We supply distribution boards for houses, shops and small plant rooms, where lighting, heating and pumps have to be switched remotely. We need a modular DIN rail installation contactor for these boards.

1. Volume is 300,000 a year.
2. Four poles: two that close and two that open while the coil is fed. Each carries 25 A continuously at 400 V AC, 50 Hz, resistive load. The opening pair must part before the closing pair touches.
3. The coil takes 230 V AC or DC and draws no more than 6 W once warm. It pulls in at 85% of voltage with the coil hot, and must not hum.
4. It fits a 35 mm rail to IEC 60715, 7.5 or 15 mm deep, by hand. It comes off with a flat screwdriver at no more than 15 N, and the release survives a 60 N pull.
5. It takes two modules, 36 mm, of rail, and is at most 95 mm high. The board's cover plate lies 45 mm in front of the rail face and has a window 46 mm high. The front comes through this window and ends within 65 mm of the rail face.
6. Mass is at most 260 g.
7. Each pole takes one solid or stranded copper wire of 1.5 to 10 mm² at the top and one at the bottom, tightened to 1 N m. The coil takes wires up to 2.5 mm², one at the top and one at the bottom, at 0.9 N m. Slack terminals must not lose parts or let a wire miss the clamp.
8. The front shows whether the contactor is on. A clip-on auxiliary switch on the left side needs at least 2 mm of following movement.
9. Insulation withstands a 6 kV impulse between poles. Protection is IP20.
10. Behind a 35 A gG fuse, a 3 kA short must not endanger anyone. The unit may be replaced afterwards.
11. Units stand side by side, always on, from -25 to 55 °C.

**Design reasoning**

**Four poles and a magnet in 36 mm**

The width decides the layout. A 10 mm² stranded wire is up to 4.2 mm across, so a clamp needs about 4.4 mm inside. With 1 mm steel on each side it is 6.4 mm wide. Poles at 5 and 13 mm either side of the middle leave room for 1.4 mm walls, and the four clamps span 32.4 mm.

The coil has 27.4 mm flanges. Beside the poles it would bring the width to about 60 mm, so it has to go in front of or behind them. I put the contacts at the back, level with the wire entries, and the magnet in front of them, reaching into the nose that passes through the cover plate. The moving contacts then travel square to the rail.

**Two gaps for one short stroke**

Each pole has a bridge that closes on two fixed bars. A 2.0 mm opening gives two gaps, 4 mm in total. A single-break contact would need the whole 4 mm, plus 0.8 mm of overtravel. That stroke of 4.8 mm instead of 2.8 mm would cut a flat magnet's starting pull to about a third, since pull falls with the square of the gap.

The outer pair closes forwards and the inner pair rests on contacts behind it. One carrier moves all four bridges. The inner pair lifts after 0.8 mm and the outer pair touches after 2.0 mm, so 1.2 mm of travel separates them.

Bars and bridges are silver-plated copper, 1.5 mm thick, with welded silver-nickel tips. A bar is 5 mm wide, but a 1.5 mm pilot hole leaves 5.25 mm² at its narrowest: 25 / 5.25 = 4.8 A/mm². The bridge is weaker still: its key slot leaves 4.65 mm², or 5.4 A/mm². The same cranked bar serves both kinds of pole when turned over.

**Springs set the magnet's task**

A contact spring of 0.35 mm stainless wire has a rate of about 0.96 N/mm. Compressed 1.4 mm, it gives 1.35 N on a closed inner bridge. The outer ones are compressed 2.2 mm when closed and give 2.1 N.

The return spring must hold the inner pair shut against both of its springs. It gives 3.8 N at rest, which leaves 3.8 - 2 × 1.35 = 1.1 N on the stops. With the magnet closed, the springs together ask 4.5 + 2 × 2.1 = 8.7 N, before friction.

**A quiet magnet that starts hard**

An AC magnet needs a shading ring and laminations, can still hum, and doesn't suit a DC supply. I feed the coil through a fuse, a varistor and a diode bridge, so solid iron will do. They belong on the rectifier board, which is drawn bare.

The winding is 21,500 turns of 0.06 mm wire: 8,380 ohm cold and 12,500 ohm at 145 °C. At 85% voltage and 145 °C it gives 0.85 × 207 / 12,500 × 21,500, about 300 ampere-turns.

Flat pole faces would start 2.95 mm apart. Before fringing, 300 ampere-turns across that gap give 0.13 T and about 0.5 N on a 9.86 mm plunger, which is too little. So plunger and core have two tapered steps that nest. At rest the plunger's shoulder is only 0.75 mm short of the core's rim. I estimate 2.1 N at the start and 15 N closed, both still to be tested.

A brass guide pin centres the nose, and its collar stops the plunger with 0.15 mm of air between the main pole faces. The iron can't stick there. A rubber buffer in front of the yoke takes the blow.

The yoke is 3 mm steel. Its two legs offer 96 mm² to the plunger's 76 mm². Yoke and pole plate weigh about 44 g together; at twice the thickness the unit would reach about 279 g and miss the mass limit.

**Clamps for thick and thin wires**

The screw presses on the bar and draws a steel cage forward, which pulls the wire against the bar's back. A screw bearing straight on the wire would cut thin strands. One lap of 1 mm strip holds fewer than two turns of an M3.5 × 0.6 thread, so the strip is folded to three layers, which give 3 mm of thread. The cage is case hardened.

On every cage a guard closes the way behind as it rises. Without one, a shut coil cage would leave 1.6 mm open behind it, and a 1.5 mm² wire is only 1.4 mm across. The coil cage's guard ends 2.1 mm behind the edge of the wire entry and rises 2.7 mm, so 2.7 - 2.1 = 0.6 mm stays open. To make room for it, the coil cages are 5 mm long and open 2.8 mm, where a 2.5 mm² wire needs at most 2.6 mm. Collars in the deck and cover keep the screw heads in, so an undone screw pushes its cage open.

**Holding the rail**

Two fixed hooks take the upper lip and a sliding acetal latch takes the lower. A separate steel spring would be one more part to fit, so a wavy spring is moulded with the latch. On the rail the latch reaches about 1.5 mm behind the lip. Pulled back fully, it stands 0.8 mm clear. Stops in the base then take any harder pull. The foot reaches 7 mm behind the rail face, so it clears the plate behind a 7.5 mm rail.

**Walls between circuits**

Base, cover and deck are flame-retardant glass-filled polyamide. Each pole lies in its own channel. The deck closes the channels and separates them from the coil circuit. Between the inner and outer screw heads the walls rise 2 mm into the deck, so the path from head to head is more than 7 mm.

**Making 300,000 a year**

The plastic pieces are injection moulded, with draft and even walls. Side slides form the wire funnels and hooks. Bars, bridges, cages, links, yoke and plate come from progressive dies, so each keeps one strip thickness. Screws, core, plunger and bush are cold headed. Core, plunger and bush are annealed, and their working faces are then machined. Pressing the bush into its plate can close the bore, so a 10 mm ball sizes it afterwards.

The coil screws are bought ISO 7045 M3 × 10, class 8.8. The two case rivets are bought hollow brass.

**Building from the back**

The inner terminals go into the base first, because their bars lie behind the bridges. The loaded carrier follows, then the outer terminals and the return spring. The deck arrives with magnet, coil terminals and board fitted, and snaps in. Flag, buffer and cover follow, and the rivets close the case. The latch slides in last.

**Check against the brief**

- Volume: the processes suit it, but 300,000 a year isn't shown. Mould cavities, cycle times and assembly stations must be worked out.
- Poles: the opening order is met, with 1.2 mm between. Carrying and breaking 25 A at 400 V is to be tested.
- Coil power: met once warm. At 145 °C it is 3.4 W on AC and 4.2 W on DC. Started at 20 °C on DC, it briefly takes 6.3 W, and drops below 6 W once the coil passes 33 °C.
- Pull-in at 85%: to be tested. With friction at its highest, pull and load are about level just before the stop, though the outer contacts have closed by then. That leaves no margin, so the pole steps or the springs must be changed before release.
- Hum: rectified supply; to be tested by ear.
- Rail: fit is met, with a recess of 35.5 mm. Release is estimated at 8 N; this, fitting by hand and the 60 N pull are to be tested.
- Size: met. It is 35.8 mm wide and 85 mm high, or 87.8 mm with the latch pulled. The shoulders lie 44 mm and the front 58 mm from the rail face, and the nose is 45 mm high.
- Mass: met, 235 g of 260 g. The parts missing from the bare board have the other 25 g.
- Terminals: wire sizes are met, with 4.4 × 4.5 mm open in the main cages and 4.4 × 2.8 mm in the coil cages. Torque is to be tested with the thinnest wire, which loads the middle of the cage floor. With a friction factor of 0.2, full torque bends this 1 mm floor at about 800 MPa, or 1,000 MPa in the coil cages. Soft DC01 would yield, so the hardened floor's strength must be worked out first, or the floor thickened. The screws are kept in. The main cages' guards leave 1.25 mm open against a 1.4 mm wire, and the coil cages' guards 0.6 mm against the 0.8 mm of a 0.5 mm² wire: to be tested.
- Indication: a green flag swings away from a red surface. Its panel clears the window by about 0.2 mm before play, and the flag's body stays in view over about 0.3 mm at the left edge, so this is to be tested. If the green left in view can mislead, the window must be made smaller.
- Auxiliary movement: to be tested. The flag's eye moves 2.4 mm, but play in the drive slot, pivot and eye may leave less than 2 mm. The eye must sit farther from the pivot, or the play be cut.
- Impulse and IP20: to be tested. The wire funnels open to about 7 × 16 mm.
- Short circuit: to be tested. The tips may weld, and the unit is then changed.
- Temperature: missed for units side by side above 40 °C. If always on, they need a half-module spacer. Before release the buyer must allow its 9 mm of rail, or the unit must give off less heat; either way, a row of units must then pass a heating test at 55 °C. The model has neither the spacer nor the lower heat yet. Working at -25 °C is to be tested.

Two limits remain. With 4 mm of total gap the contactor is no isolator. And only 1.1 N holds the carrier at rest, so shocks along the stroke need a test.

design.py (build123d, millimetres) builds the pieces and their assembly, and ends with product, the parts list, where each made piece names the folder of its shop programs. Its other words: bodies: what moves as one, the first standing still; joins: how the copies of a body hold; joints: a tree, each at 0 in the pose drawn; after: joints that move first; stops: copies that meet at the end of a range; loops: pins that close a linkage; couples: gears, screws, belts and cables; followers: pushed along until they touch; springs: their two ends; order: each copy with the way it comes from, and how far; show: about six seconds of the product at work; stands: false if it is held, hung or bolted down; mounted: what a wall, door or bench holds; set: formed after fitting; along: threaded on before the wire is fixed; limbs: a latch, tab or flap that bends as part of its piece; yearly: how many are made in a year; spec: the ratings, loads, sizes and flows of such a product; tools: tool points with their payload; harnesses: wires and cables with their ends, holds and runs, cut to length. Part 1 of 2:

FILE: design.py
"""Modular DIN rail contactor, 25 A at 400 V, 2 NO + 2 NC, with a rectified 230 V plunger magnet."""
import math

from build123d import *
from build123d.topology import topo_explore_connected_faces


# Sizes run X across, Y up from the middle, Z forward from the face that lies on the rail.
WIDTH, HEIGHT, NOSE = 35.8, 85, 45
FOOT, SEAM, SHOULDER, FRONT, CROWN = 7, 35.5, 44, 58, 1
WALL, COVER_WALL, SKIN, RIB, DRAFT = 1.3, 1.85, 1.5, 1.2, 0.5
COVE, ROOT = 0.6, 0.35  # inside radii of open shells, and among ribs
LAP, RIM, LAP_T, SIDE_LAP, END_LAP = 4, 0.9, 0.85, 59, 15.6  # the cover laps into the base beside the coil circuit
RECESS, LIP_SLOT, HOOK_Y, HOOK_W = 35.5, 1.6, 14.6, 2.5  # DIN foot for rail IEC 60715, 35 x 7.5 or 35 x 15
FOOT_TOP, FOOT_END, FOOT_X, FOOT_Y, FOOT_KNEE, FOOT_LOW, LEDGE, STEP_Y, CORING_Y, END_RISE = 18.7, 36, 12.3, -27.3, 22, 4, 5, 26, 39.1, 1
INNER, OUTER, SCREW_Y, COIL_Y, RIVET_Y = 5, 13, 31.5, 36.8, 25
MOUTH, COIL_THROAT, COIL_MOUTH = (7.2, 17, 10), (3, 2.8, 27.9), (7.4, 8, 28)  # wide, deep, Z of the middle
THROAT_Y, THROAT = 37.1, (4.4, 4.6, 7.1)  # for 10 mm2; its roof stands back from the bar's clamping face
DRIVER_D, RIVET_D, RIVET_SEAT, RIVET_BACK, RIVET_BOSS = 4.6, 3, 4.9, 3.5, 5.7
WINDOW, WINDOW_W, WINDOW_H, LINE_Y = (-11.5, -11), 6.4, 2.6, -17.8
SEAL_X, SEAL_Y, AUX_Y, AUX_Z, MARK_Y, MARK_Z = 9.2, 37, -19.6, 43, 40, 23
SLIT_X, SLIT_W, SLIT_H = 13.7, 4.8, 1.8
CATCH_X, CATCH_Z, CATCH_W, CATCH_H = 13.5, 27.5, 5, 4
LATCH_W, LATCH_FACE, LATCH_BACK, LATCH_TIP, LATCH_END, LATCH_PULL, LATCH_WINDOW = 10.6, -1.8, -6.9, -15.3, -42.3, 3, 6.6
LATCH_ROOM, POST_TOP, POST_END, POST_H, POST_LOW, WING_X, WING_TOP, WING_T, BARB = -19, -30.5, -34, 4.4, 1.8, 6.7, -17.6, 1.3, 0.7
WAVES, WAVE_W, EYE_BAR = 2, 4, 1.6
WAVE_T, WAVE_R, WAVE_LEAN, WAVE_FRONT, PRELOAD = 0.8, 0.6, 0.4, -0.6, 0.05  # 2.5 N a mm; the rail's lip loads it by 0.3 to 0.8 more, the full pull to 8 N and 3.2% strain

# Contacts
STROKE, WIPE = 2.8, 0.8
STRIP, BAR_W, TONGUE_W, BEND_R, BAR_Z, CRANK, CRANK_Y, CRANK_ANGLE = 1.5, 5, 4, 1.2, 10, 4.5, 19.3, 60
BAR_IN, TONGUE_Y, BAR_OUT, EAR_Y, EAR_L, EAR_W, PILOT_D, PILOT_Y, SEAT_Y = 7.1, 23.2, 36.2, 15.2, 2.7, 6.2, 1.5, 14, 14.5
TIP_Y, TIP_D, TIP_H = 9.4, 3.4, 0.8
BRIDGE_L, BRIDGE_W, KEY_W, KEY_L = 23, 4.3, 1.2, 2.8
NO_BRIDGE = BAR_Z + CRANK - STRIP - 2 * TIP_H - (STROKE - WIPE)
NC_BRIDGE = BAR_Z - CRANK + STRIP + 2 * TIP_H
CARRIER_BACK, CARRIER_TOP, CARRIER_T, CHEEK, CELL_W, DIVIDER_T, DIVIDER_X = 2, 16, 4, 5, 6.3, 1.4, (INNER + OUTER) / 2
DECK, DECK_T, CREST, CREST_L, SPRING_SEAT, ARM_X, ARM_T, ARM_W = 23, 1.2, 2, 9, 0.4, -14.9, 1.4, 6
DECK_TOP = DECK + DECK_T

# Terminals; a cage shuts to 0.1, half a strand of flexible wire
CAGE_W, CAGE_T, CAGE_R, CAGE_LAP, CAGE_SHUT, TAB_NECK, TAB_LEAD, TAB_W = 6.4, 1, 0.5, 0.1, 0.1, 3, 0.2, 5.4
GUARD_LEAD, MAIN_GUARD, COIL_GUARD = 0.1, (3.2, 2.6), (2.6, 1.5)  # width, length
MAIN_CAGE, COIL_CAGE = (3.5, 0.6, 6, 4.5, STRIP), (3, 0.5, 5, 2.8, 0.8)  # thread, pitch, length, room for the wire, thickness of the tongue
SCREW_L, COIL_SCREW_L, HEAD_D, HEAD_H, SLOT_W, SLOT_DEEP = 8.3, 10, 5.8, 2.4, 0.8, 1
CROSS, CROSS_W, CROSS_DEEP, CONE_D, CONE_FLOOR, CONE_DEEP = 3.4, 0.7, 1.7, 2.2, 1.4, 2.1  # recess ISO 4757 Z1; its wings have a flat floor
LINK_Z, LINK_T, LINK_Y, LINK_W, FORK_X, POCKET_Y = 29.6, COIL_CAGE[4], 25, 1.6, 10, MAIN_CAGE[2] / 2 + 0.2
COLLAR_Z, TUBE_D, TUBE_TOP = BAR_Z + STRIP / 2 + SCREW_L + HEAD_H + 0.2, 6.6, SHOULDER - SKIN - 0.1
TUBE_WAIST = (COLLAR_Z + TUBE_TOP) / 2

# Magnet; core, bush and plunger are annealed after heading. With the copper at 145 C and 85% of 230 V it pulls 2.1 N at rest, 5.1 N where
# the NC bridges lift, 9.6 N where the NO bridges touch and 15 N closed; springs and friction ask 1.3, 4.4, 8.3 and 11 N there.
IRON, YOKE_W, YOKE_GAP, YOKE_R, TENON_W, TENON_HEAD, TENON_H = 3, 16, 33, 1.5, 6, 7.2, 0.7
PLATE, PLATE_W, PEG_Y, PEG_D, YOKE_Z = 25.2, 18, 11, 3, 51.4
CORE_D, BORE, PLUNGER_D, BUSH_D, BUSH_TOP, BUSH_FLANGE, BUSH_RIM = 12, 10, 9.86, 11.8, 33.2, 14, 0.9  # the plunger's PTFE coat fills a third of its play
POLE_Z, STEP_D, STEP_H, STEP_TAPER, STEP_PLAY, AIR_GAP = 40.5, 6.4, 2.2, 0.3, 0.1, 0.15
GUIDE_D, GUIDE_BORE, GUIDE_L, GUIDE_GRIP, STOP_D, STOP_H = 2.95, 3.03, 5.3, 4, 5, 0.9
NECK_D, KNOB_D, KNOB_H, KNOB_PLAY, SPIGOT_D, SPIGOT_HEAD, SPIGOT_H = 3, 5, 1.5, 0.3, 6, 8, 0.7
BOBBIN, BARREL_D, COIL_D, WRAP, FLANGE_D, FLANGE, REAR_FLANGE, FRONT_FLANGE, PIP = PLATE + IRON, 14.2, 26.6, 0.2, 27.4, (22, 30), 2.4, 1.1, 0.2
COIL_Z, COIL_TOP, LEAD_Y = BOBBIN + REAR_FLANGE, YOKE_Z - PIP - FRONT_FLANGE, 7.7
TURNS, WIRE = 21500, 0.06
COIL_OHMS = 1.72e-5 * TURNS * 2 * (COIL_D + BARREL_D) / WIRE ** 2  # copper at 20 C
PIN_D, PIN_Y, PIN_Z, PIN_FROM, PIN_TO = 0.8, 12.5, BOBBIN + REAR_FLANGE / 2, 7, 15.9
BOARD_X, BOARD_Z, BOARD_L, BOARD_H, BOARD_T, LINK_HOLE, PIN_HOLE = 15.1, 34.5, 55, 14, 1, 1.4, 1
BUFFER_D, BUFFER_T = 14, 2.5  # 40 Shore A, squeezed to 2.1 with about 40 N
PIVOT_Z, PIVOT_D, LEVER, FLAG_X, FLAG_T = 44, 2.4, 9.5, -14.3, 1.3

# Springs: wire, outside diameter, active coils, free length, fitted length
CONTACT_SPRING = (0.35, 3.6, 4, 6.9, 5.5)  # 1.35 N on a closed NC bridge, 2.1 N on a closed NO bridge
RETURN_SPRING = (0.6, 12, 3, 22.2, DECK + SPRING_SEAT - CARRIER_TOP)  # 3.8 N, 1.1 N more than both NC springs

ENDS, POLES, MIDDLE, CUT = (1, -1), (-OUTER, -INNER, INNER, OUTER), [(0, 0)], Mode.SUBTRACT
TERMINALS = [(x, end) for x in POLES for end in ENDS]


def pair(x, y):
    return [(x, y), (-x, -y)]


def four(x, y):
    return pair(x, y) + pair(-x, y)


def poles(y):
    return [(x, end * y) for x, end in TERMINALS]


def planes(places, z0, z1):
    return [Plane((x, y, z0), x_dir=(1, 0, 0), z_dir=(0, 0, z1 - z0)) for x, y in places]


def block(places, w, h, z0, z1, mode=Mode.ADD, r=0, draft=DRAFT):
    """A pad or pocket, w x h at z0, that narrows by the draft toward z1."""
    with BuildSketch(*planes(places, z0, z1)) as outline:
        RectangleRounded(w, h, r) if r else Rectangle(w, h)
    extrude(outline.sketch, abs(z1 - z0), taper=draft, mode=mode)


def peg(places, d, z0, z1, mode=Mode.ADD, draft=0):
    """A round boss or hole, d across at z0."""
    with BuildSketch(*planes(places, z0, z1)) as outline:
        Circle(d / 2)
    extrude(outline.sketch, abs(z1 - z0), taper=draft, mode=mode)


def coves(piece, where, r=COVE):
    """Rounds the inside corners whose middle lies there."""
    fillet([edge for edge in piece.edges() if where(*edge.center()) and len(topo_explore_connected_faces(edge)) == 2 and edge.is_interior], r)


def turned(profile):
    """A round piece from (radius, z) corners."""
    with BuildPart() as piece:
        with BuildSketch(Plane.XZ):
            Polygon(*profile, align=None)
        revolve(axis=Axis.Z)
    return piece.part


def folded(plane, corners, t, radii, width):
    """Strip along a middle line, with an inside radius for each bend."""
    with BuildSketch(plane) as section:
        with BuildLine():
            FilletPolyline(*corners, radius=[r + t / 2 for r in radii])
        trace(line_width=t)
    extrude(section.sketch, width / 2, both=True)


def end_openings():
    """Wire funnels, coil entry, catch windows and a notch in the rim at the top end; the bottom end is the same."""
    def across(y):
        return Plane.XZ.offset(-y)

    with BuildPart() as cores:
        for x, throat_y, throat, mouth in [(x, THROAT_Y, THROAT, MOUTH) for x in POLES] + [(0, HEIGHT / 2 - 0.7, COIL_THROAT, COIL_MOUTH)]:
            for y, (w, h, z) in ((throat_y, throat), (HEIGHT / 2 + 0.5, mouth)):
                with BuildSketch(across(y)), Locations((x, z)):
                    Rectangle(w, h)
            loft()
            with BuildSketch(across(throat_y)), Locations((x, throat[2])):
                Rectangle(*throat[:2])
            extrude(amount=1.1 if x else 1)  # the coil's narrow throat keeps a finger off the cage's guard
        with BuildSketch(across(HEIGHT / 2 + 0.5)):
            with Locations(*[(side * CATCH_X, CATCH_Z - CATCH_H / 2) for side in ENDS]):
                Rectangle(CATCH_W, CATCH_H)
            with Locations((-CATCH_X - 0.4, SEAM)):
                Rectangle(CATCH_W, 5)
        extrude(amount=2.2)
    return cores.part


def latch_grooves():
    with BuildPart() as cores:
        with BuildSketch(Plane.XZ.offset(FOOT_END + 1).reverse()):
            with Locations(*[(side * (LATCH_W / 2 + 0.7), WING_T / 2 - LATCH_FACE) for side in ENDS]):
                Rectangle(2.2, WING_T + 0.6)
        extrude(amount=20, taper=DRAFT)
    return cores.part


def hook_slot():
    """The slope at its root wedges the rail's lip against the floor."""
    with BuildPart() as core:
        with BuildSketch(Plane.YZ):
            Polygon((HOOK_Y - 0.5, 0), (HOOK_Y - 0.5, -5.5), (RECESS / 2 - 1.4, -LIP_SLOT), (RECESS / 2 - 0.35, -LIP_SLOT), (RECESS / 2, -0.8), (RECESS / 2, 0), align=None)
        extrude(amount=WIDTH, both=True)
    return core.part


def laps(play=0):
    """Places and sizes of the cover's tongues, or of the rebates that take them."""
    inset = COVER_WALL - LAP_T / 2
    return [(pair(WIDTH / 2 - inset, 0), LAP_T + play, SIDE_LAP + 2 * play), (pair(0, HEIGHT / 2 - inset), END_LAP + 2 * play, LAP_T + play)]


def make_base():
    inside = WIDTH - 2 * WALL - 0.6
    with BuildPart() as base:
        block(MIDDLE, WIDTH, HEIGHT, SEAM, -FOOT)
        with BuildSketch(Plane.YZ):  # the two feet, and the back that rises beyond them
            Polygon((-HEIGHT, SEAM), (-HEIGHT / 2, END_RISE), (-FOOT_END, 0), (0.3 - FOOT_END, -FOOT), (-FOOT_TOP - 0.2, -FOOT), (-FOOT_TOP, 0), (HOOK_Y - 0.1, 0),
                    (HOOK_Y + 0.1, -FOOT), (FOOT_KNEE, -FOOT), (FOOT_END - 0.7, -FOOT_LOW), (FOOT_END - 0.5, 0), (HEIGHT / 2, END_RISE), (HEIGHT, SEAM), align=None)
        extrude(amount=WIDTH, both=True, mode=Mode.INTERSECT)
        block(MIDDLE, inside + 2 * (WALL - HOOK_W), RECESS + 0.2, -FOOT, 0, CUT)
        add(hook_slot(), mode=CUT)
        block([(0, RECESS / 2 + WALL + 10)], inside, 20, -FOOT, 0, CUT, r=0.8)
        block([(side * FOOT_X, FOOT_Y) for side in ENDS], 8, 14.4, -FOOT, 0, CUT, r=1)
        coves(base, lambda x, y, z: abs(z) < 0.1 and RECESS / 2 + 0.5 < abs(y) < FOOT_END - 1)
        block([(0, STEP_Y + 7.6)], inside - 2 * COVE - 0.2, 15.2, 0, 0.4, CUT)  # steps in the floors of the feet
        block([(side * FOOT_X, -STEP_Y - 3.8) for side in ENDS], 7.8 - 2 * COVE, 8, 0, 0.4, CUT, r=0.5)
        block([(side * FOOT_X, -RECESS / 2 - 0.8) for side in ENDS], 6.4, 1.6, 0, -2)  # ledges under the rail
        block([(0, WING_TOP - 1.3)], 16, 1.6, 0, -LEDGE)
        block([(0, FOOT_Y)], LATCH_W + 0.5, 21, -FOOT, 0, CUT)
        add(latch_grooves(), mode=CUT)
        block([(0, (POST_TOP - STEP_Y) / 2)], WAVE_W + 0.8, -POST_TOP - STEP_Y, 0, 0.4, CUT)  # room for the spring's foot
        block([(side * (LATCH_W / 2 - 0.5), LATCH_ROOM - LATCH_PULL - 2) for side in ENDS], 2.6, 4, 0, -RIB)  # stops that end the latch's pull
        with BuildPart():  # post, with a ramp for the latch's cross bar
            block([(0, (POST_TOP + POST_END) / 2)], 3, POST_TOP - POST_END, 0, -POST_H)
            split(bisect_by=Plane((0, POST_TOP, -POST_LOW), z_dir=(0, -1, 1)))
        block([(0, POST_TOP - 0.5)], 4.4, 1, 0, -POST_LOW)

        # Pole channels
        block(MIDDLE, WIDTH - 2 * WALL, HEIGHT - 2 * WALL, SEAM, SKIN, CUT)
        for lap in laps(2 * (COVER_WALL - LAP_T - RIM)):
            block(*lap, SEAM, SEAM - LAP - 0.1, CUT)
        block([(WIDTH / 2 - WALL - 0.2, 0)], 1, 5, SEAM, DECK - 1, CUT)  # room for the deck's gate
        block(pair(0, SCREW_Y + POCKET_Y + 3.5), WIDTH - 1.8, 7, SKIN, DECK)
        divider = [(x, end * (CARRIER_T / 2 + 0.15 + 17)) for x in (-DIVIDER_X, 0, DIVIDER_X) for end in ENDS]
        block(divider, DIVIDER_T, 34, SKIN, DECK)
        block(four(DIVIDER_X, SCREW_Y), DIVIDER_T, CREST_L, SKIN, DECK + CREST)  # crests between the screw heads, which enter the deck
        block(MIDDLE, 3, RETURN_SPRING[1] + 1.4, DECK, CARRIER_TOP - 1.5, CUT)
        block(pair(0, SCREW_Y), 2 * INNER - CAGE_W - 0.3, 11, SKIN, DECK)
        block(poles(BAR_OUT - 1), TONGUE_W + 0.8, 2.5, DECK, SKIN, CUT)  # grooves for the bars' ends and the cages' guards
        block(pair(0, SCREW_Y - POCKET_Y - RIB / 2), WIDTH - 1.8, RIB, SKIN, BAR_Z - STRIP / 2)  # wire stops, on which the bars lie
        seats = ((DIVIDER_X / 2, INNER, DIVIDER_X - 0.2, BAR_Z - CRANK), (OUTER, OUTER, 7.8, BAR_Z + CRANK))
        for x, _, w, z in seats:
            block(four(x, SEAT_Y), w, RIB, SKIN, z + STRIP / 2)
        coves(base, lambda x, y, z: abs(z - SKIN) < 0.1 or abs(y) > BAR_IN and SKIN < z < SEAM - LAP - 1 and abs(z - DECK) > 0.1, ROOT)
        for _, x, _, z in seats:
            block(four(x, SEAT_Y), BAR_W + 0.2, 2, z + STRIP / 2, z - STRIP / 2, CUT)
        block(pair(DIVIDER_X, 0), RIB, CARRIER_T + 1, SKIN, CARRIER_BACK)  # rest stops of the carrier
        with BuildPart(mode=CUT):  # coring in front of the funnels
            block([(x, CORING_Y + 0.1) for x in POLES], 6.8, 3.7, DECK, 8, r=COVE)
            split(bisect_by=Plane((0, THROAT_Y, BAR_Z + 1.4), z_dir=(0, -1.5, 1)))
            mirror(about=Plane.XZ)
        for end, pockets in ((1, [(-DIVIDER_X / 2, 7.8), (DIVIDER_X / 2, 7.8), (OUTER, 6.8)]), (-1, [(-OUTER, 6.8), (0, 16.8), (OUTER, 6.8)])):
            with BuildPart(mode=CUT):  # coring behind them
                for x, w in pockets:
                    block([(x, end * CORING_Y)], w, 4, 0, 5)
                split(bisect_by=Plane((0, end * THROAT_Y, 3.5), z_dir=(0, -end * 0.55, -1)))
        block([(0.5 - OUTER, CORING_Y + 0.8)], 7, 2.4, 0, 1.3, CUT)
        block([(0, -HEIGHT / 2)], 16.6, 4, 0, END_RISE + 0.2, CUT)
        block([(0, LATCH_TIP + 1)], 4.6, 2.6, 0, 0.2, CUT)
        add([end_openings(), Rot(0, 0, 180) * end_openings()], mode=CUT)

        peg(pair(0, RIVET_Y), 7, SKIN, RIVET_BACK + SKIN, draft=DRAFT)
        peg(pair(0, RIVET_Y), RIVET_BOSS, SKIN, SEAM, draft=DRAFT)
        coves(base, lambda x, y, z: abs(x) < RIB and SEAT_Y + RIB < abs(y) < RIVET_Y and BAR_Z < z < DECK - 1, ROOT)
        peg([(0, RIVET_Y)], 6.6, 0.5, -1)
        peg(pair(0, RIVET_Y), RIVET_SEAT, -1, RIVET_BACK, CUT, DRAFT)
        for z in (RIVET_BACK, SEAM):
            peg(pair(0, RIVET_Y), RIVET_D + 0.45, z, (RIVET_BACK + SEAM) / 2, CUT, DRAFT)
        peg(MIDDLE, 3, 0, 0.2, CUT)
        with BuildSketch(Plane.YZ.offset(0.3 - WIDTH / 2)), Locations(*[(end * MARK_Y, MARK_Z) for end in ENDS]):  # ring marks on the side
            Circle(1.9)
            Circle(1.1, mode=CUT)
        extrude(amount=-1, mode=CUT)
    return base.part


CROWN_R = ((NOSE / 2) ** 2 + CROWN ** 2) / (2 * CROWN)


def cover_solid(inset, skin):
    with BuildPart() as solid:
        block(MIDDLE, WIDTH - 2 * inset, HEIGHT - 2 * inset, SEAM, FRONT + 1)
        with BuildSketch(Plane.YZ), Locations((0, FRONT - CROWN_R)):  # the front is arched from top to bottom
            Circle(CROWN_R - skin)
        extrude(amount=WIDTH, both=True, mode=Mode.INTERSECT)
        block(pair(0, NOSE / 2 - skin + 15), 40, 30.25, FRONT, SHOULDER - skin, CUT)
    return solid.part


def aux_slot():
    with BuildPart() as core:
        with BuildSketch(Plane.YZ.offset(-WIDTH / 2 - 0.5)), Locations((AUX_Y, AUX_Z)):
            SlotOverall(9, 2.4, rotation=90)
        extrude(amount=COVER_WALL + 1)
    return core.part


def slits():
    """Open through the root of the nose, for a terminal cap."""
    with BuildPart() as cores:
        block([(side * SLIT_X, NOSE / 2 - 0.8) for side in ENDS], SLIT_W, 2.2, SEAM, SHOULDER + SLIT_H)
        split(bisect_by=Plane((0, NOSE / 2, SHOULDER + SLIT_H), z_dir=(0, -1, -0.055)))
        mirror(about=Plane.XZ)
    return cores.part


def make_cover():
    with BuildPart() as cover:
        add(cover_solid(0, 0))
        fillet(cover.faces().sort_by(Axis.Z)[-1].edges() + [e for e in cover.edges() if abs(e.center().Y) > 42 and e.center().Z > SHOULDER - 0.1], 0.7)
        add(cover_solid(COVER_WALL, SKIN), mode=CUT)
        coves(cover, lambda x, y, z: abs(z - SHOULDER) > 0.1)
        inside, line = SHOULDER - SKIN, FRONT - LINE_Y ** 2 / (2 * CROWN_R)
        for lap in laps():
            block(*lap, SEAM, SEAM - LAP)
        peg(four(OUTER, SCREW_Y), TUBE_D + 0.2, SEAM, inside, CUT, DRAFT)
        block(pair(0, BUFFER_D / 2 + 1.2), WIDTH - 3, 0.9, FRONT - SKIN, YOKE_Z + IRON + 0.4)  # ribs that stiffen the front and stop the magnet
        coves(cover, lambda x, y, z: abs(y) < BUFFER_D and z > YOKE_Z, ROOT)
        peg(pair(0, COIL_Y), DRIVER_D + 2, inside, inside - 0.5)  # collars that keep the coil screws back
        block(pair(0, COIL_Y + 3.6), TONGUE_W - 0.2, 1.2, inside, LINK_Z + LINK_T / 2)  # fingers that hold the coil links down
        grips = [(BOARD_X - BOARD_T / 2, end * (BOARD_L / 2 - 1.5)) for end in ENDS]  # forks over the board's edge
        block(grips, 3.6, RIB, inside, BOARD_Z + BOARD_H / 2 - 1.2)
        block(grips, BOARD_T + 0.4, 2, BOARD_Z + BOARD_H / 2 - 1.2, BOARD_Z + BOARD_H / 2 + 0.1, CUT, draft=7)
        peg(pair(0, RIVET_Y), 7, inside, SEAM, draft=DRAFT)
        peg(pair(0, RIVET_Y), RIVET_SEAT, SHOULDER, SEAM + SKIN, CUT, DRAFT)
        peg(pair(0, RIVET_Y), RIVET_D + 0.2, SEAM + SKIN, SEAM, CUT)
        block(four(CATCH_X + 0.6, HEIGHT / 2 - WALL - 0.6), 4.8, 1.1, SEAM, SEAM - 3, r=ROOT)  # tabs that locate it in the base
        block(four(CATCH_X + 0.7, HEIGHT / 2 - WALL - 0.4), 5.2, 1.7, inside + 0.5, SEAM)
        block(pair(SEAL_X, SEAL_Y + 0.6), 4.2, 7.8, inside + 0.5, SEAM, r=1.5)
        with BuildSketch(Plane.XY.offset(SHOULDER)), PolarLocations(0, 2):  # eyes for a sealing wire
            with Locations((SEAL_X, SEAL_Y)):
                SlotOverall(4.8, 2.3, rotation=90)
                Rectangle(2.3, 2.4, align=(Align.CENTER, Align.MIN))
        extrude(amount=SEAM - SHOULDER, taper=DRAFT, mode=CUT)
        block(pair(SEAL_X, HEIGHT / 2 - 1.5), 2, 4, SEAM, SEAM + 1.5, CUT)
        add(slits(), mode=CUT)
        for places, d in ((poles(SCREW_Y), DRIVER_D), (pair(0, COIL_Y), DRIVER_D + 0.2)):
            peg(places, d, SHOULDER, inside - 0.5, CUT)
            peg(places, d + 0.8, SHOULDER, SHOULDER - 0.4, CUT, 45)
        block([WINDOW], WINDOW_W, WINDOW_H, FRONT, FRONT - SKIN - CROWN / 2, CUT, r=0.6, draft=3)
        block([(0, LINE_Y)], WIDTH + 1, 0.5, line + 0.1, line - 0.15, CUT, draft=15)
        add(aux_slot(), mode=CUT)
    return cover.part


def pivot_hole():
    with BuildPart() as core:
        with BuildSketch(Plane.YZ.offset(FLAG_X)), Locations((WINDOW[1], PIVOT_Z)):
            Circle(PIVOT_D / 2 + 0.1)
        extrude(amount=3.5)
    return core.part


def make_deck():
    edge, top = HEIGHT / 2 - WALL - 0.3, TUBE_TOP
    forks, ledges = [(FORK_X, end * LINK_Y) for end in ENDS], [(BOARD_X - BOARD_T, end * (PIN_Y + 4)) for end in ENDS]
    with BuildPart() as deck:
        block(MIDDLE, WIDTH, HEIGHT, DECK_TOP, DECK)
        block(four(INNER, SEAT_Y), BAR_W - 0.2, SKIN, DECK, BAR_Z - CRANK + STRIP / 2)  # ribs that hold the bars down
        block(four(OUTER, SEAT_Y), BAR_W - 0.2, RIB, DECK, BAR_Z + CRANK + STRIP / 2)
        peg(poles(SCREW_Y), 6.3, DECK, COLLAR_Z, draft=1)  # collars that keep the screws in
        block(pair(DIVIDER_X + 1.5, 0), RIB, CARRIER_T + 3, DECK, CARRIER_TOP + STROKE + 0.2)  # baffles between the poles
        peg(poles(SCREW_Y), TUBE_D, DECK_TOP, top, draft=DRAFT)  # screwdriver tubes
        block(four(DIVIDER_X, SCREW_Y), 3, RIB, DECK_TOP, top)
        block(four(DIVIDER_X, SCREW_Y), 3.4, CREST_L + 2.2, DECK_TOP, DECK + CREST + 1.1)  # hoods over the base's crests
        block(pair(0, edge - 4.3), CAGE_W + 2.9, 8.5, DECK_TOP, top)  # pockets of the coil terminals
        block(pair(0, PEG_Y), PLATE_W, PEG_D + 0.3, DECK_TOP, PLATE)  # seats of the magnet
        block([(FLAG_X + 1.7, WINDOW[1])], 2.8, 5, DECK_TOP, PIVOT_Z + 2.5)
        block(ledges, 2.8, SKIN, DECK_TOP, BOARD_Z - BOARD_H / 2 + 1.5)  # ledges on which the board stands
        block(four(CATCH_X, edge - 0.75), CATCH_W, 1.5, DECK_TOP, CATCH_Z - 0.1)
        coves(deck, lambda *_: True, ROOT)
        block(MIDDLE, WIDTH - 2 * WALL - 0.5, 2 * edge, 0, FRONT, Mode.INTERSECT, r=ROOT, draft=0)
        peg(MIDDLE, RETURN_SPRING[1] + 0.5, DECK, DECK + SPRING_SEAT, CUT, 15)
        block(four(DIVIDER_X, SCREW_Y), DIVIDER_T - 0.1, CREST_L, DECK, DECK + CREST + 0.1, CUT)
        block(pair(0, COIL_Y), CAGE_W + 0.7, COIL_CAGE[2] + 0.7, top, DECK_TOP, CUT, r=0.5)
        block(pair(0, edge), COIL_THROAT[0], 3, LINK_Z, DECK_TOP, CUT)  # wire entry, in which the coil cage's guard slides
        block(pair(0, edge), END_LAP, 3, top, SEAM - LAP - 0.3, CUT)
        block(pair(0, edge), TONGUE_W + 0.15, 3, SEAM - LAP, LINK_Z - LINK_T / 2, CUT)
        block(pair(0, COIL_Y - 3.5), LINK_W + 0.35, 3, top, LINK_Z - LINK_T / 2, CUT)
        block(pair(0, COIL_Y - 3.3), TAB_NECK + 0.8, 3, top, LINK_Z + 0.3, CUT)
        block(forks, SKIN, LINK_W + 2.6, DECK_TOP, LINK_Z + 1.2)  # forks that keep the screws' torque off the solder
        block(forks, 2, LINK_W + 0.15, LINK_Z + 1.2, LINK_Z - LINK_T / 2, CUT)
        block([(x + 1, y) for x, y in ledges], 2, 2, BOARD_Z - BOARD_H / 2 + 1.5, BOARD_Z - BOARD_H / 2, CUT)
        for z in (top, COLLAR_Z):
            peg(poles(SCREW_Y), DRIVER_D + 0.2, z, TUBE_WAIST, CUT, 0.6)
        for x in (-CATCH_X, CATCH_X):
            with BuildSketch(Plane.YZ.offset(x)):  # barbs
                for end in ENDS:
                    Polygon(*[(end * (edge + out), z) for out, z in ((-0.3, DECK_TOP + 0.3), (0.6, CATCH_Z - 0.6), (0.6, CATCH_Z - 0.1), (-0.3, CATCH_Z - 0.1))][::end], align=None)
            extrude(amount=CATCH_W / 2 - 0.5, both=True)
        peg(pair(0, PEG_Y), PEG_D - 0.15, PLATE, PLATE + 1.1, draft=3)
        add(pivot_hole(), mode=CUT)
        peg(MIDDLE, BORE + 0.6, DECK_TOP, DECK, CUT)
        peg(pair(0, RIVET_Y), RIVET_BOSS, DECK_TOP, DECK, CUT)
        block([(ARM_X - 1, 0)], ARM_T + 2.4, ARM_W + 0.5, DECK_TOP, DECK, CUT)
    return deck.part


def make_carrier():  # drawn with Y toward the front
    def between(xs, w, z0, z1, half, mode=Mode.ADD, web=0):
        places = [(x, (z0 + z1) / 2) for x in xs]
        if mode == CUT:
            grow = 2 * half * math.tan(math.radians(DRAFT))
            block(places, w + grow, z1 - z0 + grow, half, web / 2, CUT)
        else:
            block(places, w, z1 - z0, 0, half)

    fitted, inner, outer = CONTACT_SPRING[4], (-INNER, INNER), (-OUTER, OUTER)
    no_seat, no_back = NO_BRIDGE + STRIP / 2, NO_BRIDGE - STRIP / 2 - fitted
    nc_seat, nc_back = NC_BRIDGE - STRIP / 2 - WIPE, NC_BRIDGE + STRIP / 2 + fitted
    with BuildPart() as carrier:
        between([0], 2 * OUTER, CARRIER_BACK, CARRIER_TOP, CARRIER_T / 2)
        between(POLES, CELL_W, CARRIER_BACK, CARRIER_TOP, CHEEK)
        between([0], INNER, nc_back, CARRIER_TOP, CHEEK)
        between([0], KNOB_D + 3.2, CARRIER_TOP - 0.5, BODY_Z - KNOB_PLAY, KNOB_D / 2)  # T-slot, in which the plunger floats
        between([0], KNOB_D + 2 * KNOB_PLAY, CARRIER_TOP, KNOB_Z + KNOB_H, KNOB_D / 2, CUT)
        between([0], NECK_D + 2 * KNOB_PLAY, CARRIER_TOP + 1, BODY_Z, KNOB_D / 2, CUT)
        between([-DIVIDER_X, DIVIDER_X], RIB, CARRIER_TOP - 0.5, DECK - STROKE - 0.2, CARRIER_T / 2)  # fins that overlap the deck's baffles
        between([ARM_X], ARM_T, CARRIER_TOP - 0.5, PIVOT_Z + 1.8, ARM_W / 2)  # arm that works the flag
        for xs, seat, back, spare in ((outer, no_seat, no_back, (no_seat + 1.1, nc_back)), (inner, nc_seat, nc_back, (no_back, nc_seat - 1.1))):
            between(xs, BRIDGE_W + 0.2, min(seat, back), max(seat, back), CHEEK, CUT)
            between(xs, BRIDGE_W + 0.2, *spare, CHEEK, CUT, RIB)
        coves(carrier, lambda x, y, z: y < CARRIER_TOP - 0.1 and min(abs(y - no_seat), abs(y - nc_seat)) > 0.1, ROOT)
        coves(carrier, lambda x, y, z: y > CARRIER_TOP - 0.1 or min(abs(y - no_seat), abs(y - nc_seat)) < 0.1, 0.2)  # small, so that the bridges lie flat
        mirror(about=Plane.XY)
        for xs, seat, back in ((outer, no_seat, no_back), (inner, nc_seat, nc_back)):
            way = math.copysign(1, back - seat)
            with BuildSketch(*[Plane((x, seat - way * 0.1, 0), x_dir=(0, 0, 1), z_dir=(0, way, 0)) for x in xs]):  # keys through the bridges
                SlotOverall(KEY_L - 0.2, KEY_W - 0.2)
            extrude(amount=STRIP + WIPE + 0.7)
            with BuildSketch(*[Plane((x, back + way * 0.1, 0), z_dir=(0, -way, 0)) for x in xs]):
                Circle(1.35)
            extrude(amount=0.9, taper=10)
        block([(ARM_X, PIVOT_Z - STROKE / 2)], 2 * ARM_T, PIVOT_D + 0.2, ARM_W / 2, 0, CUT)
    return carrier.part


CRANK_END = CRANK_Y + CRANK / math.tan(math.radians(CRANK_ANGLE))


def make_bar():  # turned over, it serves the NC poles
    with BuildPart() as bar:
        folded(Plane.YZ, [(BAR_IN, CRANK), (CRANK_Y, CRANK), (CRANK_END, 0), (TONGUE_Y, 0)], STRIP, [BEND_R] * 2, BAR_W)
        block([(0, (TONGUE_Y + BAR_OUT) / 2)], TONGUE_W, BAR_OUT - TONGUE_Y, -STRIP / 2, STRIP / 2, draft=0)
        block([(0, EAR_Y + EAR_L / 2)], EAR_W, EAR_L, CRANK - STRIP / 2, CRANK + STRIP / 2, draft=0)
        peg([(0, PILOT_Y)], PILOT_D, 0, 2 * CRANK, CUT)  # for the die's pilot
    return bar.part


def make_bridge():
    with BuildPart() as bridge:
        with BuildSketch():
            RectangleRounded(BRIDGE_W, BRIDGE_L, 1)
            SlotOverall(KEY_L, KEY_W, rotation=90, mode=CUT)
        extrude(amount=STRIP / 2, both=True)
    return bridge.part


def make_tip():  # resistance welded to its bar or bridge
    return turned([(0, TIP_H), (TIP_D / 2 - 0.5, TIP_H), (TIP_D / 2, TIP_H - 0.25), (TIP_D / 2, 0), (0, 0)])


def cage_line(size):
    """The middle of the strip, about the middle of the tongue; its two ends overlap."""
    *_, room, tongue = size
    side, back, lap = (CAGE_W - CAGE_T) / 2, -tongue / 2 - room - CAGE_T / 2, tongue / 2 + CAGE_LAP + CAGE_T / 2
    return [(side - 0.75, lap), (-side, lap), (-side, back), (side, back), (side, lap + CAGE_T + CAGE_LAP), (-side, lap + CAGE_T + CAGE_LAP)]


def make_cage(size=MAIN_CAGE, guard=MAIN_GUARD):  # case hardened, so that its 3 mm of thread outlast the screw
    d, _, length, _, _ = size
    line, hem = cage_line(size), CAGE_T / 2 + CAGE_LAP
    outer, floor, apron = line[-1][1], line[2][1], length / 2 + GUARD_LEAD + CAGE_R + CAGE_T / 2
    with BuildPart() as cage:
        folded(Plane.XZ, line, CAGE_T, [CAGE_R] * 4, length)
        folded(Plane.YZ, [(0, floor), (apron, floor), (apron, floor - guard[1])], CAGE_T, [CAGE_R], guard[0])  # guard; it rises with the floor, and shuts the way behind the cage
        with BuildSketch(Plane.YZ), Locations((-length / 2, outer)):  # a tab of the inner lap locks the outer one, and is the thread's third lap
            SlotCenterToCenter(2 * TAB_LEAD, 2 * (hem + CAGE_T))
            SlotCenterToCenter(2 * TAB_LEAD, 2 * hem, mode=CUT)
            Rectangle(length, length, align=(Align.MIN, Align.CENTER), mode=CUT)
        extrude(amount=TAB_NECK / 2, both=True)
        block(MIDDLE, TAB_W, length, outer + hem, outer + hem + CAGE_T, draft=0)
        peg(MIDDLE, d, 0, 5, CUT)
    return cage.part


def make_coil_cage():
    return make_cage(COIL_CAGE, COIL_GUARD)


def recess(top):
    return [(CONE_D / 2, top), (CONE_FLOOR / 2, top - CONE_DEEP), (0, top - CONE_DEEP)]


def screw(profile, slotted=False):
    top = profile[-1][1]
    with BuildPart() as piece:
        add(turned(profile + recess(top)))
        for wings in ((CROSS, CROSS_W), (CROSS_W, CROSS)):
            block(MIDDLE, *wings, top, top - CROSS_DEEP, CUT, draft=0)
        if slotted:
            block(MIDDLE, 2 * HEAD_D, SLOT_W, top, top - SLOT_DEEP, CUT, draft=0)
    return piece.part


SCREW_HEAD = [(HEAD_D / 2, 0), (HEAD_D / 2, HEAD_H - 0.15), (HEAD_D / 2 - 0.15, HEAD_H)]


def make_terminal_screw():  # M3.5, for a PZ1 driver or a 4 x 0.8 blade
    d, pitch = MAIN_CAGE[:2]
    neck = (d - 0.65 * pitch) / 2
    return screw([(0, -SCREW_L), (d / 2, -SCREW_L), (d / 2, -pitch), (neck, -pitch), (neck, 0)] + SCREW_HEAD, slotted=True)


def make_coil_screw():  # ISO 7045 M3 x 10, class 8.8 for 0.9 N m
    return screw([(0, -COIL_SCREW_L), (1.15, -COIL_SCREW_L), (1.5, 0.35 - COIL_SCREW_L), (1.5, 0), (2.8, 0), (2.8, 1.1), (2.4, 1.8), (1.6, 2.4)])


LINK_OUTLINE = [(-TONGUE_W / 2, COIL_Y + 3.6), (-TONGUE_W / 2, COIL_Y - 2.7), (-LINK_W / 2, COIL_Y - 2.7), (-LINK_W / 2, 29.4), (5.8, LINK_Y - LINK_W / 2),
                (BOARD_X - BOARD_T, LINK_Y - LINK_W / 2), (BOARD_X - BOARD_T, LINK_Y - 0.5), (PIN_TO, LINK_Y - 0.5), (PIN_TO, LINK_Y + 0.5), (BOARD_X - BOARD_T, LINK_Y + 0.5),
                (BOARD_X - BOARD_T, LINK_Y + LINK_W / 2), (6.3, LINK_Y + LINK_W / 2), (LINK_W / 2, 30.1), (LINK_W / 2, COIL_Y - 2.7), (TONGUE_W / 2, COIL_Y - 2.7), (TONGUE_W / 2, COIL_Y + 3.6)]


def make_coil_link():
    with BuildPart() as link:
        with BuildSketch():
            Polygon(*LINK_OUTLINE, align=None)
        extrude(amount=LINK_T / 2, both=True)
    return link.part


STAKE_PLAY = 0.1  # of tenons and spigot before they are set, on a mandrel that lines the core up with the bush
TENON_L = (TENON_W * (BOBBIN - PLATE) + TENON_HEAD * TENON_H) / (TENON_W - STAKE_PLAY)


def make_yoke(staked=True):
    leg = (YOKE_GAP + IRON) / 2
    with BuildPart() as yoke:
        folded(Plane.YZ, [(-leg, BOBBIN), (-leg, YOKE_Z + IRON / 2), (leg, YOKE_Z + IRON / 2), (leg, BOBBIN)], IRON, [YOKE_R] * 2, YOKE_W)
        if staked:
            block(pair(0, leg), TENON_W, IRON, BOBBIN, PLATE, draft=0)
            block(pair(0, leg), TENON_HEAD, IRON, PLATE, PLATE - TENON_H, draft=0)
        else:
            block(pair(0, leg), TENON_W - STAKE_PLAY, IRON, BOBBIN, BOBBIN - TENON_L, draft=0)
        peg(MIDDLE, SPIGOT_D, YOKE_Z, YOKE_Z + IRON, CUT)
    return yoke.part


def make_pole_plate():
    with BuildPart() as plate:
        with BuildSketch():
            RectangleRounded(PLATE_W, YOKE_GAP + 2 * IRON, 1)
            Circle(CORE_D / 2, mode=CUT)
            with Locations(*pair(0, PEG_Y)):
                Circle(PEG_D / 2, mode=CUT)
            with Locations(*pair(0, YOKE_GAP / 2 + IRON)):
                Rectangle(TENON_W, 2 * IRON, mode=CUT)
        extrude(amount=IRON)
    return plate.part


BUSH_BODY = [(BUSH_FLANGE / 2, PLATE - BUSH_RIM), (BUSH_FLANGE / 2, PLATE), (CORE_D / 2 + 0.03, PLATE), (CORE_D / 2 + 0.03, PLATE + IRON), (BUSH_D / 2, PLATE + IRON + 0.3), (BUSH_D / 2, BUSH_TOP)]


def make_pole_bush():  # guides the plunger and leads the flux into it; only its knurled seat is tight in the plate, and its bore is sized last, with a ball after pressing
    return turned(BUSH_BODY + [(BORE / 2, BUSH_TOP), (BORE / 2, PLATE - BUSH_RIM)])


# The pole faces have two tapered steps, which pull hardest where the contacts load the stroke. They never touch: the guide pin's collar is the stop.
KNOB_Z, BODY_Z, STEP_Z = CARRIER_TOP + KNOB_PLAY, CARRIER_TOP + 3.4, POLE_Z - AIR_GAP - STROKE
NOSE_Z, MOUTH_Z = STEP_Z + STEP_H, POLE_Z - STEP_H
STOP_Z = NOSE_Z + STOP_H + STROKE
NOSE_FACE = [(STEP_D / 2 - STEP_TAPER, NOSE_Z), (STEP_D / 2, STEP_Z), (PLUNGER_D / 2 - STEP_TAPER, STEP_Z), (PLUNGER_D / 2, STEP_Z - STEP_H)]
CORE_FACE = [(r + STEP_PLAY, z) for (r, _), z in zip(NOSE_FACE, (STOP_Z, POLE_Z, POLE_Z, MOUTH_Z))]
CORE_BODY = [(CORE_FACE[-1][0] + 0.4, MOUTH_Z), (CORE_D / 2, MOUTH_Z + 1.5), (CORE_D / 2, YOKE_Z)]
GUIDE_HOLE, BORE_DEEP, HOLE_DEEP = GUIDE_D - 0.05, GUIDE_L + 1.2, GUIDE_GRIP + 0.3
POINT = GUIDE_HOLE / 2 / math.tan(math.radians(118 / 2))  # of the drill
CORE_HOLLOW = [(0, STOP_Z + BORE_DEEP + POINT), (GUIDE_BORE / 2, STOP_Z + BORE_DEEP), (GUIDE_BORE / 2, STOP_Z)] + CORE_FACE


def make_core():
    z = YOKE_Z + IRON
    return turned(CORE_HOLLOW + CORE_BODY + [(SPIGOT_D / 2, YOKE_Z), (SPIGOT_D / 2, z), (SPIGOT_HEAD / 2, z), (SPIGOT_HEAD / 2, z + SPIGOT_H), (0, z + SPIGOT_H)])


def make_plunger():
    tail = [(0, KNOB_Z), (KNOB_D / 2, KNOB_Z), (KNOB_D / 2, KNOB_Z + KNOB_H), (NECK_D / 2, KNOB_Z + KNOB_H), (NECK_D / 2, BODY_Z), (PLUNGER_D / 2 - 0.3, BODY_Z), (PLUNGER_D / 2, BODY_Z + 0.3)]
    return turned(tail + NOSE_FACE[::-1] + [(GUIDE_HOLE / 2, NOSE_Z), (GUIDE_HOLE / 2, NOSE_Z - HOLE_DEEP), (0, NOSE_Z - HOLE_DEEP - POINT)])


GUIDE_PROFILE = [(0, -GUIDE_GRIP), (GUIDE_D / 2 - 0.2, -GUIDE_GRIP), (GUIDE_D / 2, 0.5 - GUIDE_GRIP), (GUIDE_D / 2, 0), (STOP_D / 2, 0), (STOP_D / 2, STOP_H), (GUIDE_D / 2, STOP_H),
                 (GUIDE_D / 2, STOP_H + GUIDE_L - 0.5), (GUIDE_D / 2 - 0.3, STOP_H + GUIDE_L), (0, STOP_H + GUIDE_L)]


def make_guide_pin():  # centres the plunger's nose against the magnet's side pull; knurled in the plunger
    return turned(GUIDE_PROFILE)


def ring(outside, inside, length):
    with BuildPart() as piece:
        peg(MIDDLE, outside, 0, length)
        if inside:
            peg(MIDDLE, inside, 0, length, CUT)
    return piece.part


def make_buffer():
    return ring(BUFFER_D, SPIGOT_HEAD, BUFFER_T)


def make_winding():
    return ring(COIL_D, BARREL_D, COIL_TOP - COIL_Z)


def make_coil_wrap():  # three turns of polyester tape
    return ring(COIL_D + 2 * WRAP, COIL_D, COIL_TOP - COIL_Z)


PIN_L = PIN_TO - PIN_FROM
PIN_PROFILE = [(0, 0), (PIN_D / 3, 0), (PIN_D / 2, 0.3), (PIN_D / 2, PIN_L - 0.3), (PIN_D / 3, PIN_L), (0, PIN_L)]


def make_coil_pin():
    return turned(PIN_PROFILE)


def make_spring(size):
    wire, outside, _, _, fitted = size
    return ring(outside, outside - 2 * wire, fitted)


def make_bobbin():
    front = YOKE_Z - PIP
    with BuildPart() as bobbin:
        with BuildSketch(Plane.XY.offset(BOBBIN)):
            Circle(FLANGE_D / 2)
            Rectangle(*FLANGE)
        extrude(amount=front - BOBBIN)
        block([(FLAG_X / 2 + 0.2, -FLANGE[1] / 4)], -FLAG_X - 0.4, FLANGE[1] / 2, COIL_TOP, front, draft=0)  # this red corner shows in the window when the flag has gone
        for side in ENDS:
            with BuildSketch(Plane((side * 15, 0, (COIL_Z + COIL_TOP) / 2), x_dir=(0, 1, 0), z_dir=(-side, 0, 0))):
                Rectangle(2 * FLANGE_D, COIL_TOP - COIL_Z + 30 * math.tan(math.radians(DRAFT)))
            extrude(amount=15, taper=DRAFT, mode=CUT)
        peg(MIDDLE, BARREL_D, BOBBIN, front)
        peg(MIDDLE, CORE_D + 0.6, front, BOBBIN, CUT, DRAFT)
        with BuildSketch(Plane.YZ.offset(FLANGE_D / 2)), Locations(*[(end * LEAD_Y, COIL_Z - 0.5) for end in ENDS]):  # slots that take the leads out under the winding
            Rectangle(1.25, 1.5)
        extrude(amount=-FLANGE_D / 2, taper=DRAFT, mode=CUT)
        peg(four(YOKE_W / 2 - 2, PEG_Y), 1.2, front, YOKE_Z, draft=45)  # pips that the yoke crushes when it is staked
        peg(pair(0, PEG_Y), PEG_D - 0.15, BOBBIN, BOBBIN - 1.1, draft=3)
        with BuildSketch(Plane.YZ.offset(PIN_FROM)), Locations(*[(end * PIN_Y, PIN_Z) for end in ENDS]):
            Circle((PIN_D - 0.01) / 2)
        extrude(amount=6, mode=CUT)
    return bobbin.part


LINK_PADS = [(-end * LINK_Y, LINK_Z - BOARD_Z) for end in ENDS]
PIN_PADS = [(-end * PIN_Y, PIN_Z - BOARD_Z) for end in ENDS]


def make_board():
    with BuildPart() as board:
        block(MIDDLE, BOARD_L, BOARD_H, 0, BOARD_T, draft=0)
        peg(LINK_PADS, LINK_HOLE, 0, BOARD_T, CUT)
        peg(PIN_PADS, PIN_HOLE, 0, BOARD_T, CUT)
    return board.part


def make_flag():  # a rocker about its pivot, Y toward the front
    reach, drive, aux = FRONT - SKIN - 0.8 - PIVOT_Z, (LEVER, -STROKE / 2), (AUX_Y + 0.4 - WINDOW[1], 0.5)
    with BuildPart() as flag:
        with BuildSketch():
            Circle(2.5)
            Polygon((0, -1.4), (LEVER, drive[1] - 0.6), (LEVER, drive[1] + 0.6), (0, 1.4), align=None)
            Polygon((0, 1.4), (aux[0], aux[1] + 1), (aux[0], aux[1] - 1), (0, -1.4), align=None)
            Rectangle(2.4, reach - 0.5, align=(Align.CENTER, Align.MIN))
            with Locations(drive):
                Circle(PIVOT_D / 2)
            with Locations(aux):  # eye for the pin of an auxiliary switch
                Circle(1.5)
                Circle(0.6, mode=CUT)
        extrude(amount=-FLAG_T)
        peg(MIDDLE, PIVOT_D, 0, 3)
        block([(0, reach - 0.6)], WINDOW_H + 0.6, 1.2, 0, -FLAG_T)
        block([(0, reach - 0.6)], WINDOW_H + 0.6, 1.2, 0, WINDOW[0] + WINDOW_W / 2 - FLAG_X)
    return flag.part


WAVE_END, WAVE_BACK = POST_TOP - PRELOAD, LATCH_BACK + WAVE_T / 2
WAVE_LEGS = [LATCH_ROOM + (POST_TOP - LATCH_ROOM) * (k + 0.5) / (2 * WAVES) for k in range(2 * WAVES)]
WAVE_LINE = [(LATCH_ROOM + 0.5, WAVE_FRONT), *[(y + end * WAVE_LEAN / 2, z) for k, y in enumerate(WAVE_LEGS) for end, z in zip(ENDS, (WAVE_FRONT, WAVE_BACK)[::(-1) ** k])], (WAVE_END, WAVE_FRONT)]


def make_rail_latch():
    eye = POST_END - 1.8
    with BuildPart() as latch:
        block([(0, (LATCH_TIP + 5 + LATCH_END) / 2)], LATCH_W, LATCH_TIP + 5 - LATCH_END, LATCH_FACE, LATCH_BACK, r=2.5)
        with BuildSketch(Plane.YZ):  # ramp for the rail's lip; the eye is thin, and its cross bar clicks over the post
            Polygon((LATCH_TIP - 0.4, LATCH_FACE), (POST_END + 2, LATCH_FACE), (POST_END + 0.5, BARB - POST_H), (POST_END - 0.4, BARB - POST_H), (eye, -POST_H - 0.2),
                    (LATCH_END - 1, -POST_H - 0.2), (LATCH_END - 1, LATCH_BACK), (LATCH_TIP - 2.9, LATCH_BACK), (LATCH_TIP, LATCH_FACE - 0.8), (LATCH_TIP, LATCH_FACE - 0.3), align=None)
        extrude(amount=LATCH_W, both=True, mode=Mode.INTERSECT)
        block([(0, (LATCH_ROOM + POST_END) / 2)], LATCH_WINDOW, LATCH_ROOM - POST_END + 0.06, LATCH_BACK, LATCH_FACE, CUT)
        block([(0, (eye + LATCH_END + EYE_BAR) / 2)], LATCH_WINDOW, eye - LATCH_END - EYE_BAR, LATCH_BACK, LATCH_FACE, CUT)
        with BuildSketch(Plane.YZ):  # the spring drives this wedge against the rail's lip; its top skids on the base
            Polygon((LATCH_TIP - 1.3, LATCH_FACE), (LATCH_TIP - 2.2, -0.1), (LATCH_ROOM, -0.1), (LATCH_ROOM, LATCH_FACE), align=None)
        extrude(amount=LATCH_W / 2 - 0.5, both=True)
        block([(side * (WING_X - 1), (WING_TOP + POST_TOP) / 2) for side in ENDS], 2, WING_TOP - POST_TOP, LATCH_FACE, LATCH_FACE - WING_T)  # wings, whose ends stand out as ears
        folded(Plane.YZ, WAVE_LINE, WAVE_T, [WAVE_R] * 4 * WAVES, WAVE_W)  # wavy spring, drawn free; its foot bears on the post
    return latch.part


def make_rivet():  # DIN 7340, both ends rolled
    r, bore, rim, back, front = RIVET_D / 2, RIVET_D / 2 - 0.3, 4.5 / 2, RIVET_BACK, SEAM + SKIN
    return turned([(bore, back - 0.5), (rim, back - 0.5), (rim, back), (r, back), (r, front), (rim, front), (rim, front + 0.5), (bore, front + 0.5)])


def place(x=0, y=0, z=0, turn=(0, 0, 0)):
    """From the sizes above to the upright product."""
    return Location((0, 0, HEIGHT / 2), (90, 0, 0)) * Location((x, y, z), turn)


def at(x, y, z):
    return [x, -z, y + HEIGHT / 2]


def facing(x):
    """The way that a pole's bridge faces: NO forward, NC back."""
    return 1 if abs(x) == OUTER else -1


def bridge_z(x):
    return NO_BRIDGE if facing(x) > 0 else NC_BRIDGE


def spring_z(x):
    return bridge_z(x) - facing(x) * (STRIP + CONTACT_SPRING[4]) / 2 - CONTACT_SPRING[4] / 2


def turn(face=1, end=1):
    return (0, 90 - 90 * face, 90 - 90 * end)

if __name__ == "__main__":
    bar, bridge, tip, cage, terminal_screw = make_bar(), make_bridge(), make_tip(), make_cage(), make_terminal_screw()
    link, coil_cage, coil_screw, pin, rivet = make_coil_link(), make_coil_cage(), make_coil_screw(), make_coil_pin(), make_rivet()
    contact_spring = make_spring(CONTACT_SPRING)
    assembly = Compound(children=[
        place() * make_base(),  # Base-1
        place() * make_cover(),  # Cover-1
        place() * make_deck(),  # Deck-1
        *[place(0, end * RIVET_Y) * rivet for end in ENDS],  # Case rivet
        *[place(x, 0, BAR_Z, turn(facing(x), end)) * bar for x, end in TERMINALS],  # Contact bar
        *[place(x, end * SCREW_Y, BAR_Z, turn(end=end)) * cage for x, end in TERMINALS],  # Terminal cage
        *[place(x, end * SCREW_Y, BAR_Z + STRIP / 2 + SCREW_L) * terminal_screw for x, end in TERMINALS],  # Terminal screw
        *[place(x, end * TIP_Y, BAR_Z + facing(x) * (CRANK - STRIP / 2), turn(-facing(x))) * tip for x, end in TERMINALS],  # Contact tip
        *[place(x, end * TIP_Y, bridge_z(x) + facing(x) * STRIP / 2, turn(facing(x))) * tip for x, end in TERMINALS],  # Contact tip
        *[place(x, 0, bridge_z(x)) * bridge for x in POLES],  # Contact bridge
        *[place(x, 0, spring_z(x)) * contact_spring for x in POLES],  # Contact spring
        place(turn=(90, 0, 0)) * make_carrier(),  # Carrier-1
        place(z=CARRIER_TOP) * make_spring(RETURN_SPRING),  # Return spring-1
        place() * make_plunger(),  # Plunger-1
        place(z=NOSE_Z) * make_guide_pin(),  # Guide pin-1
        place() * make_core(),  # Core-1
        place() * make_yoke(),  # Yoke-1
        place() * make_pole_bush(),  # Pole bush-1
        place(z=PLATE) * make_pole_plate(),  # Pole plate-1
        place() * make_bobbin(),  # Bobbin-1
        place(z=COIL_Z) * make_winding(),  # Winding-1
        place(z=COIL_Z) * make_coil_wrap(),  # Coil wrap-1
        *[place(PIN_FROM, end * PIN_Y, PIN_Z, (0, 90, 0)) * pin for end in ENDS],  # Coil pin
        place(z=YOKE_Z + IRON) * make_buffer(),  # Buffer-1
        place(BOARD_X, 0, BOARD_Z, (0, -90, -90)) * make_board(),  # Rectifier board-1
        *[place(0, 0, LINK_Z, (90 - 90 * end, 0, 0)) * link for end in ENDS],  # Coil link
        *[place(0, end * COIL_Y, LINK_Z, turn(end=end)) * coil_cage for end in ENDS],  # Coil cage
        *[place(0, end * COIL_Y, LINK_Z + LINK_T / 2 + COIL_SCREW_L) * coil_screw for end in ENDS],  # Coil screw
        place(FLAG_X, WINDOW[1], PIVOT_Z, (0, 90, 90)) * make_flag(),  # Flag-1
        place() * make_rail_latch(),  # Rail latch-1
    ])

FORWARD, BACK, UP, DOWN, RIGHT, LEFT = [0, -1, 0], [0, 1, 0], [0, 0, 1], [0, 0, -1], [1, 0, 0], [-1, 0, 0]
NUMBERED = [(n, x, end) for n, (x, end) in enumerate(TERMINALS, 1)]
BRIDGES = list(enumerate(POLES, 1))
CLAMPS = [(f"Terminal screw-{n}", f"Terminal cage-{n}", at(x, end * SCREW_Y, BAR_Z), MAIN_CAGE, f"Contact bar-{n}") for n, x, end in NUMBERED]
CLAMPS += [(f"Coil screw-{k}", f"Coil cage-{k}", at(0, end * COIL_Y, LINK_Z), COIL_CAGE, f"Coil link-{k}") for k, end in enumerate(ENDS, 1)]
NO, NC = ([n for n, x, _ in NUMBERED if facing(x) == face] for face in (1, -1))
SWING = 2 * math.degrees(math.atan(STROKE / 2 / LEVER))
EYE = at(0, LATCH_END + EYE_BAR, LATCH_BACK + 1)  # where the screwdriver pulls the latch
GREY = "#dededc plastic"


def made(name, material, finish, **more):
    return {name: {"folder": name.lower().replace(" ", "_"), "material": material, "finish": finish, **more}}


def put(names, way=None, travel=30, **more):
    return {"put": names.split(", ") if isinstance(names, str) else names, **({"from": way, "travel": travel} if way else {}), **more}


def thread(male, d, pitch, z0, z1):
    return [{"male": male, "d": d, "pitch": pitch, "from": [0, 0, z0], "to": [0, 0, z1]}]


product = {
    "name": "Modular DIN rail installation contactor, 25 A, 2 NO + 2 NC",
    "yearly": 300000,
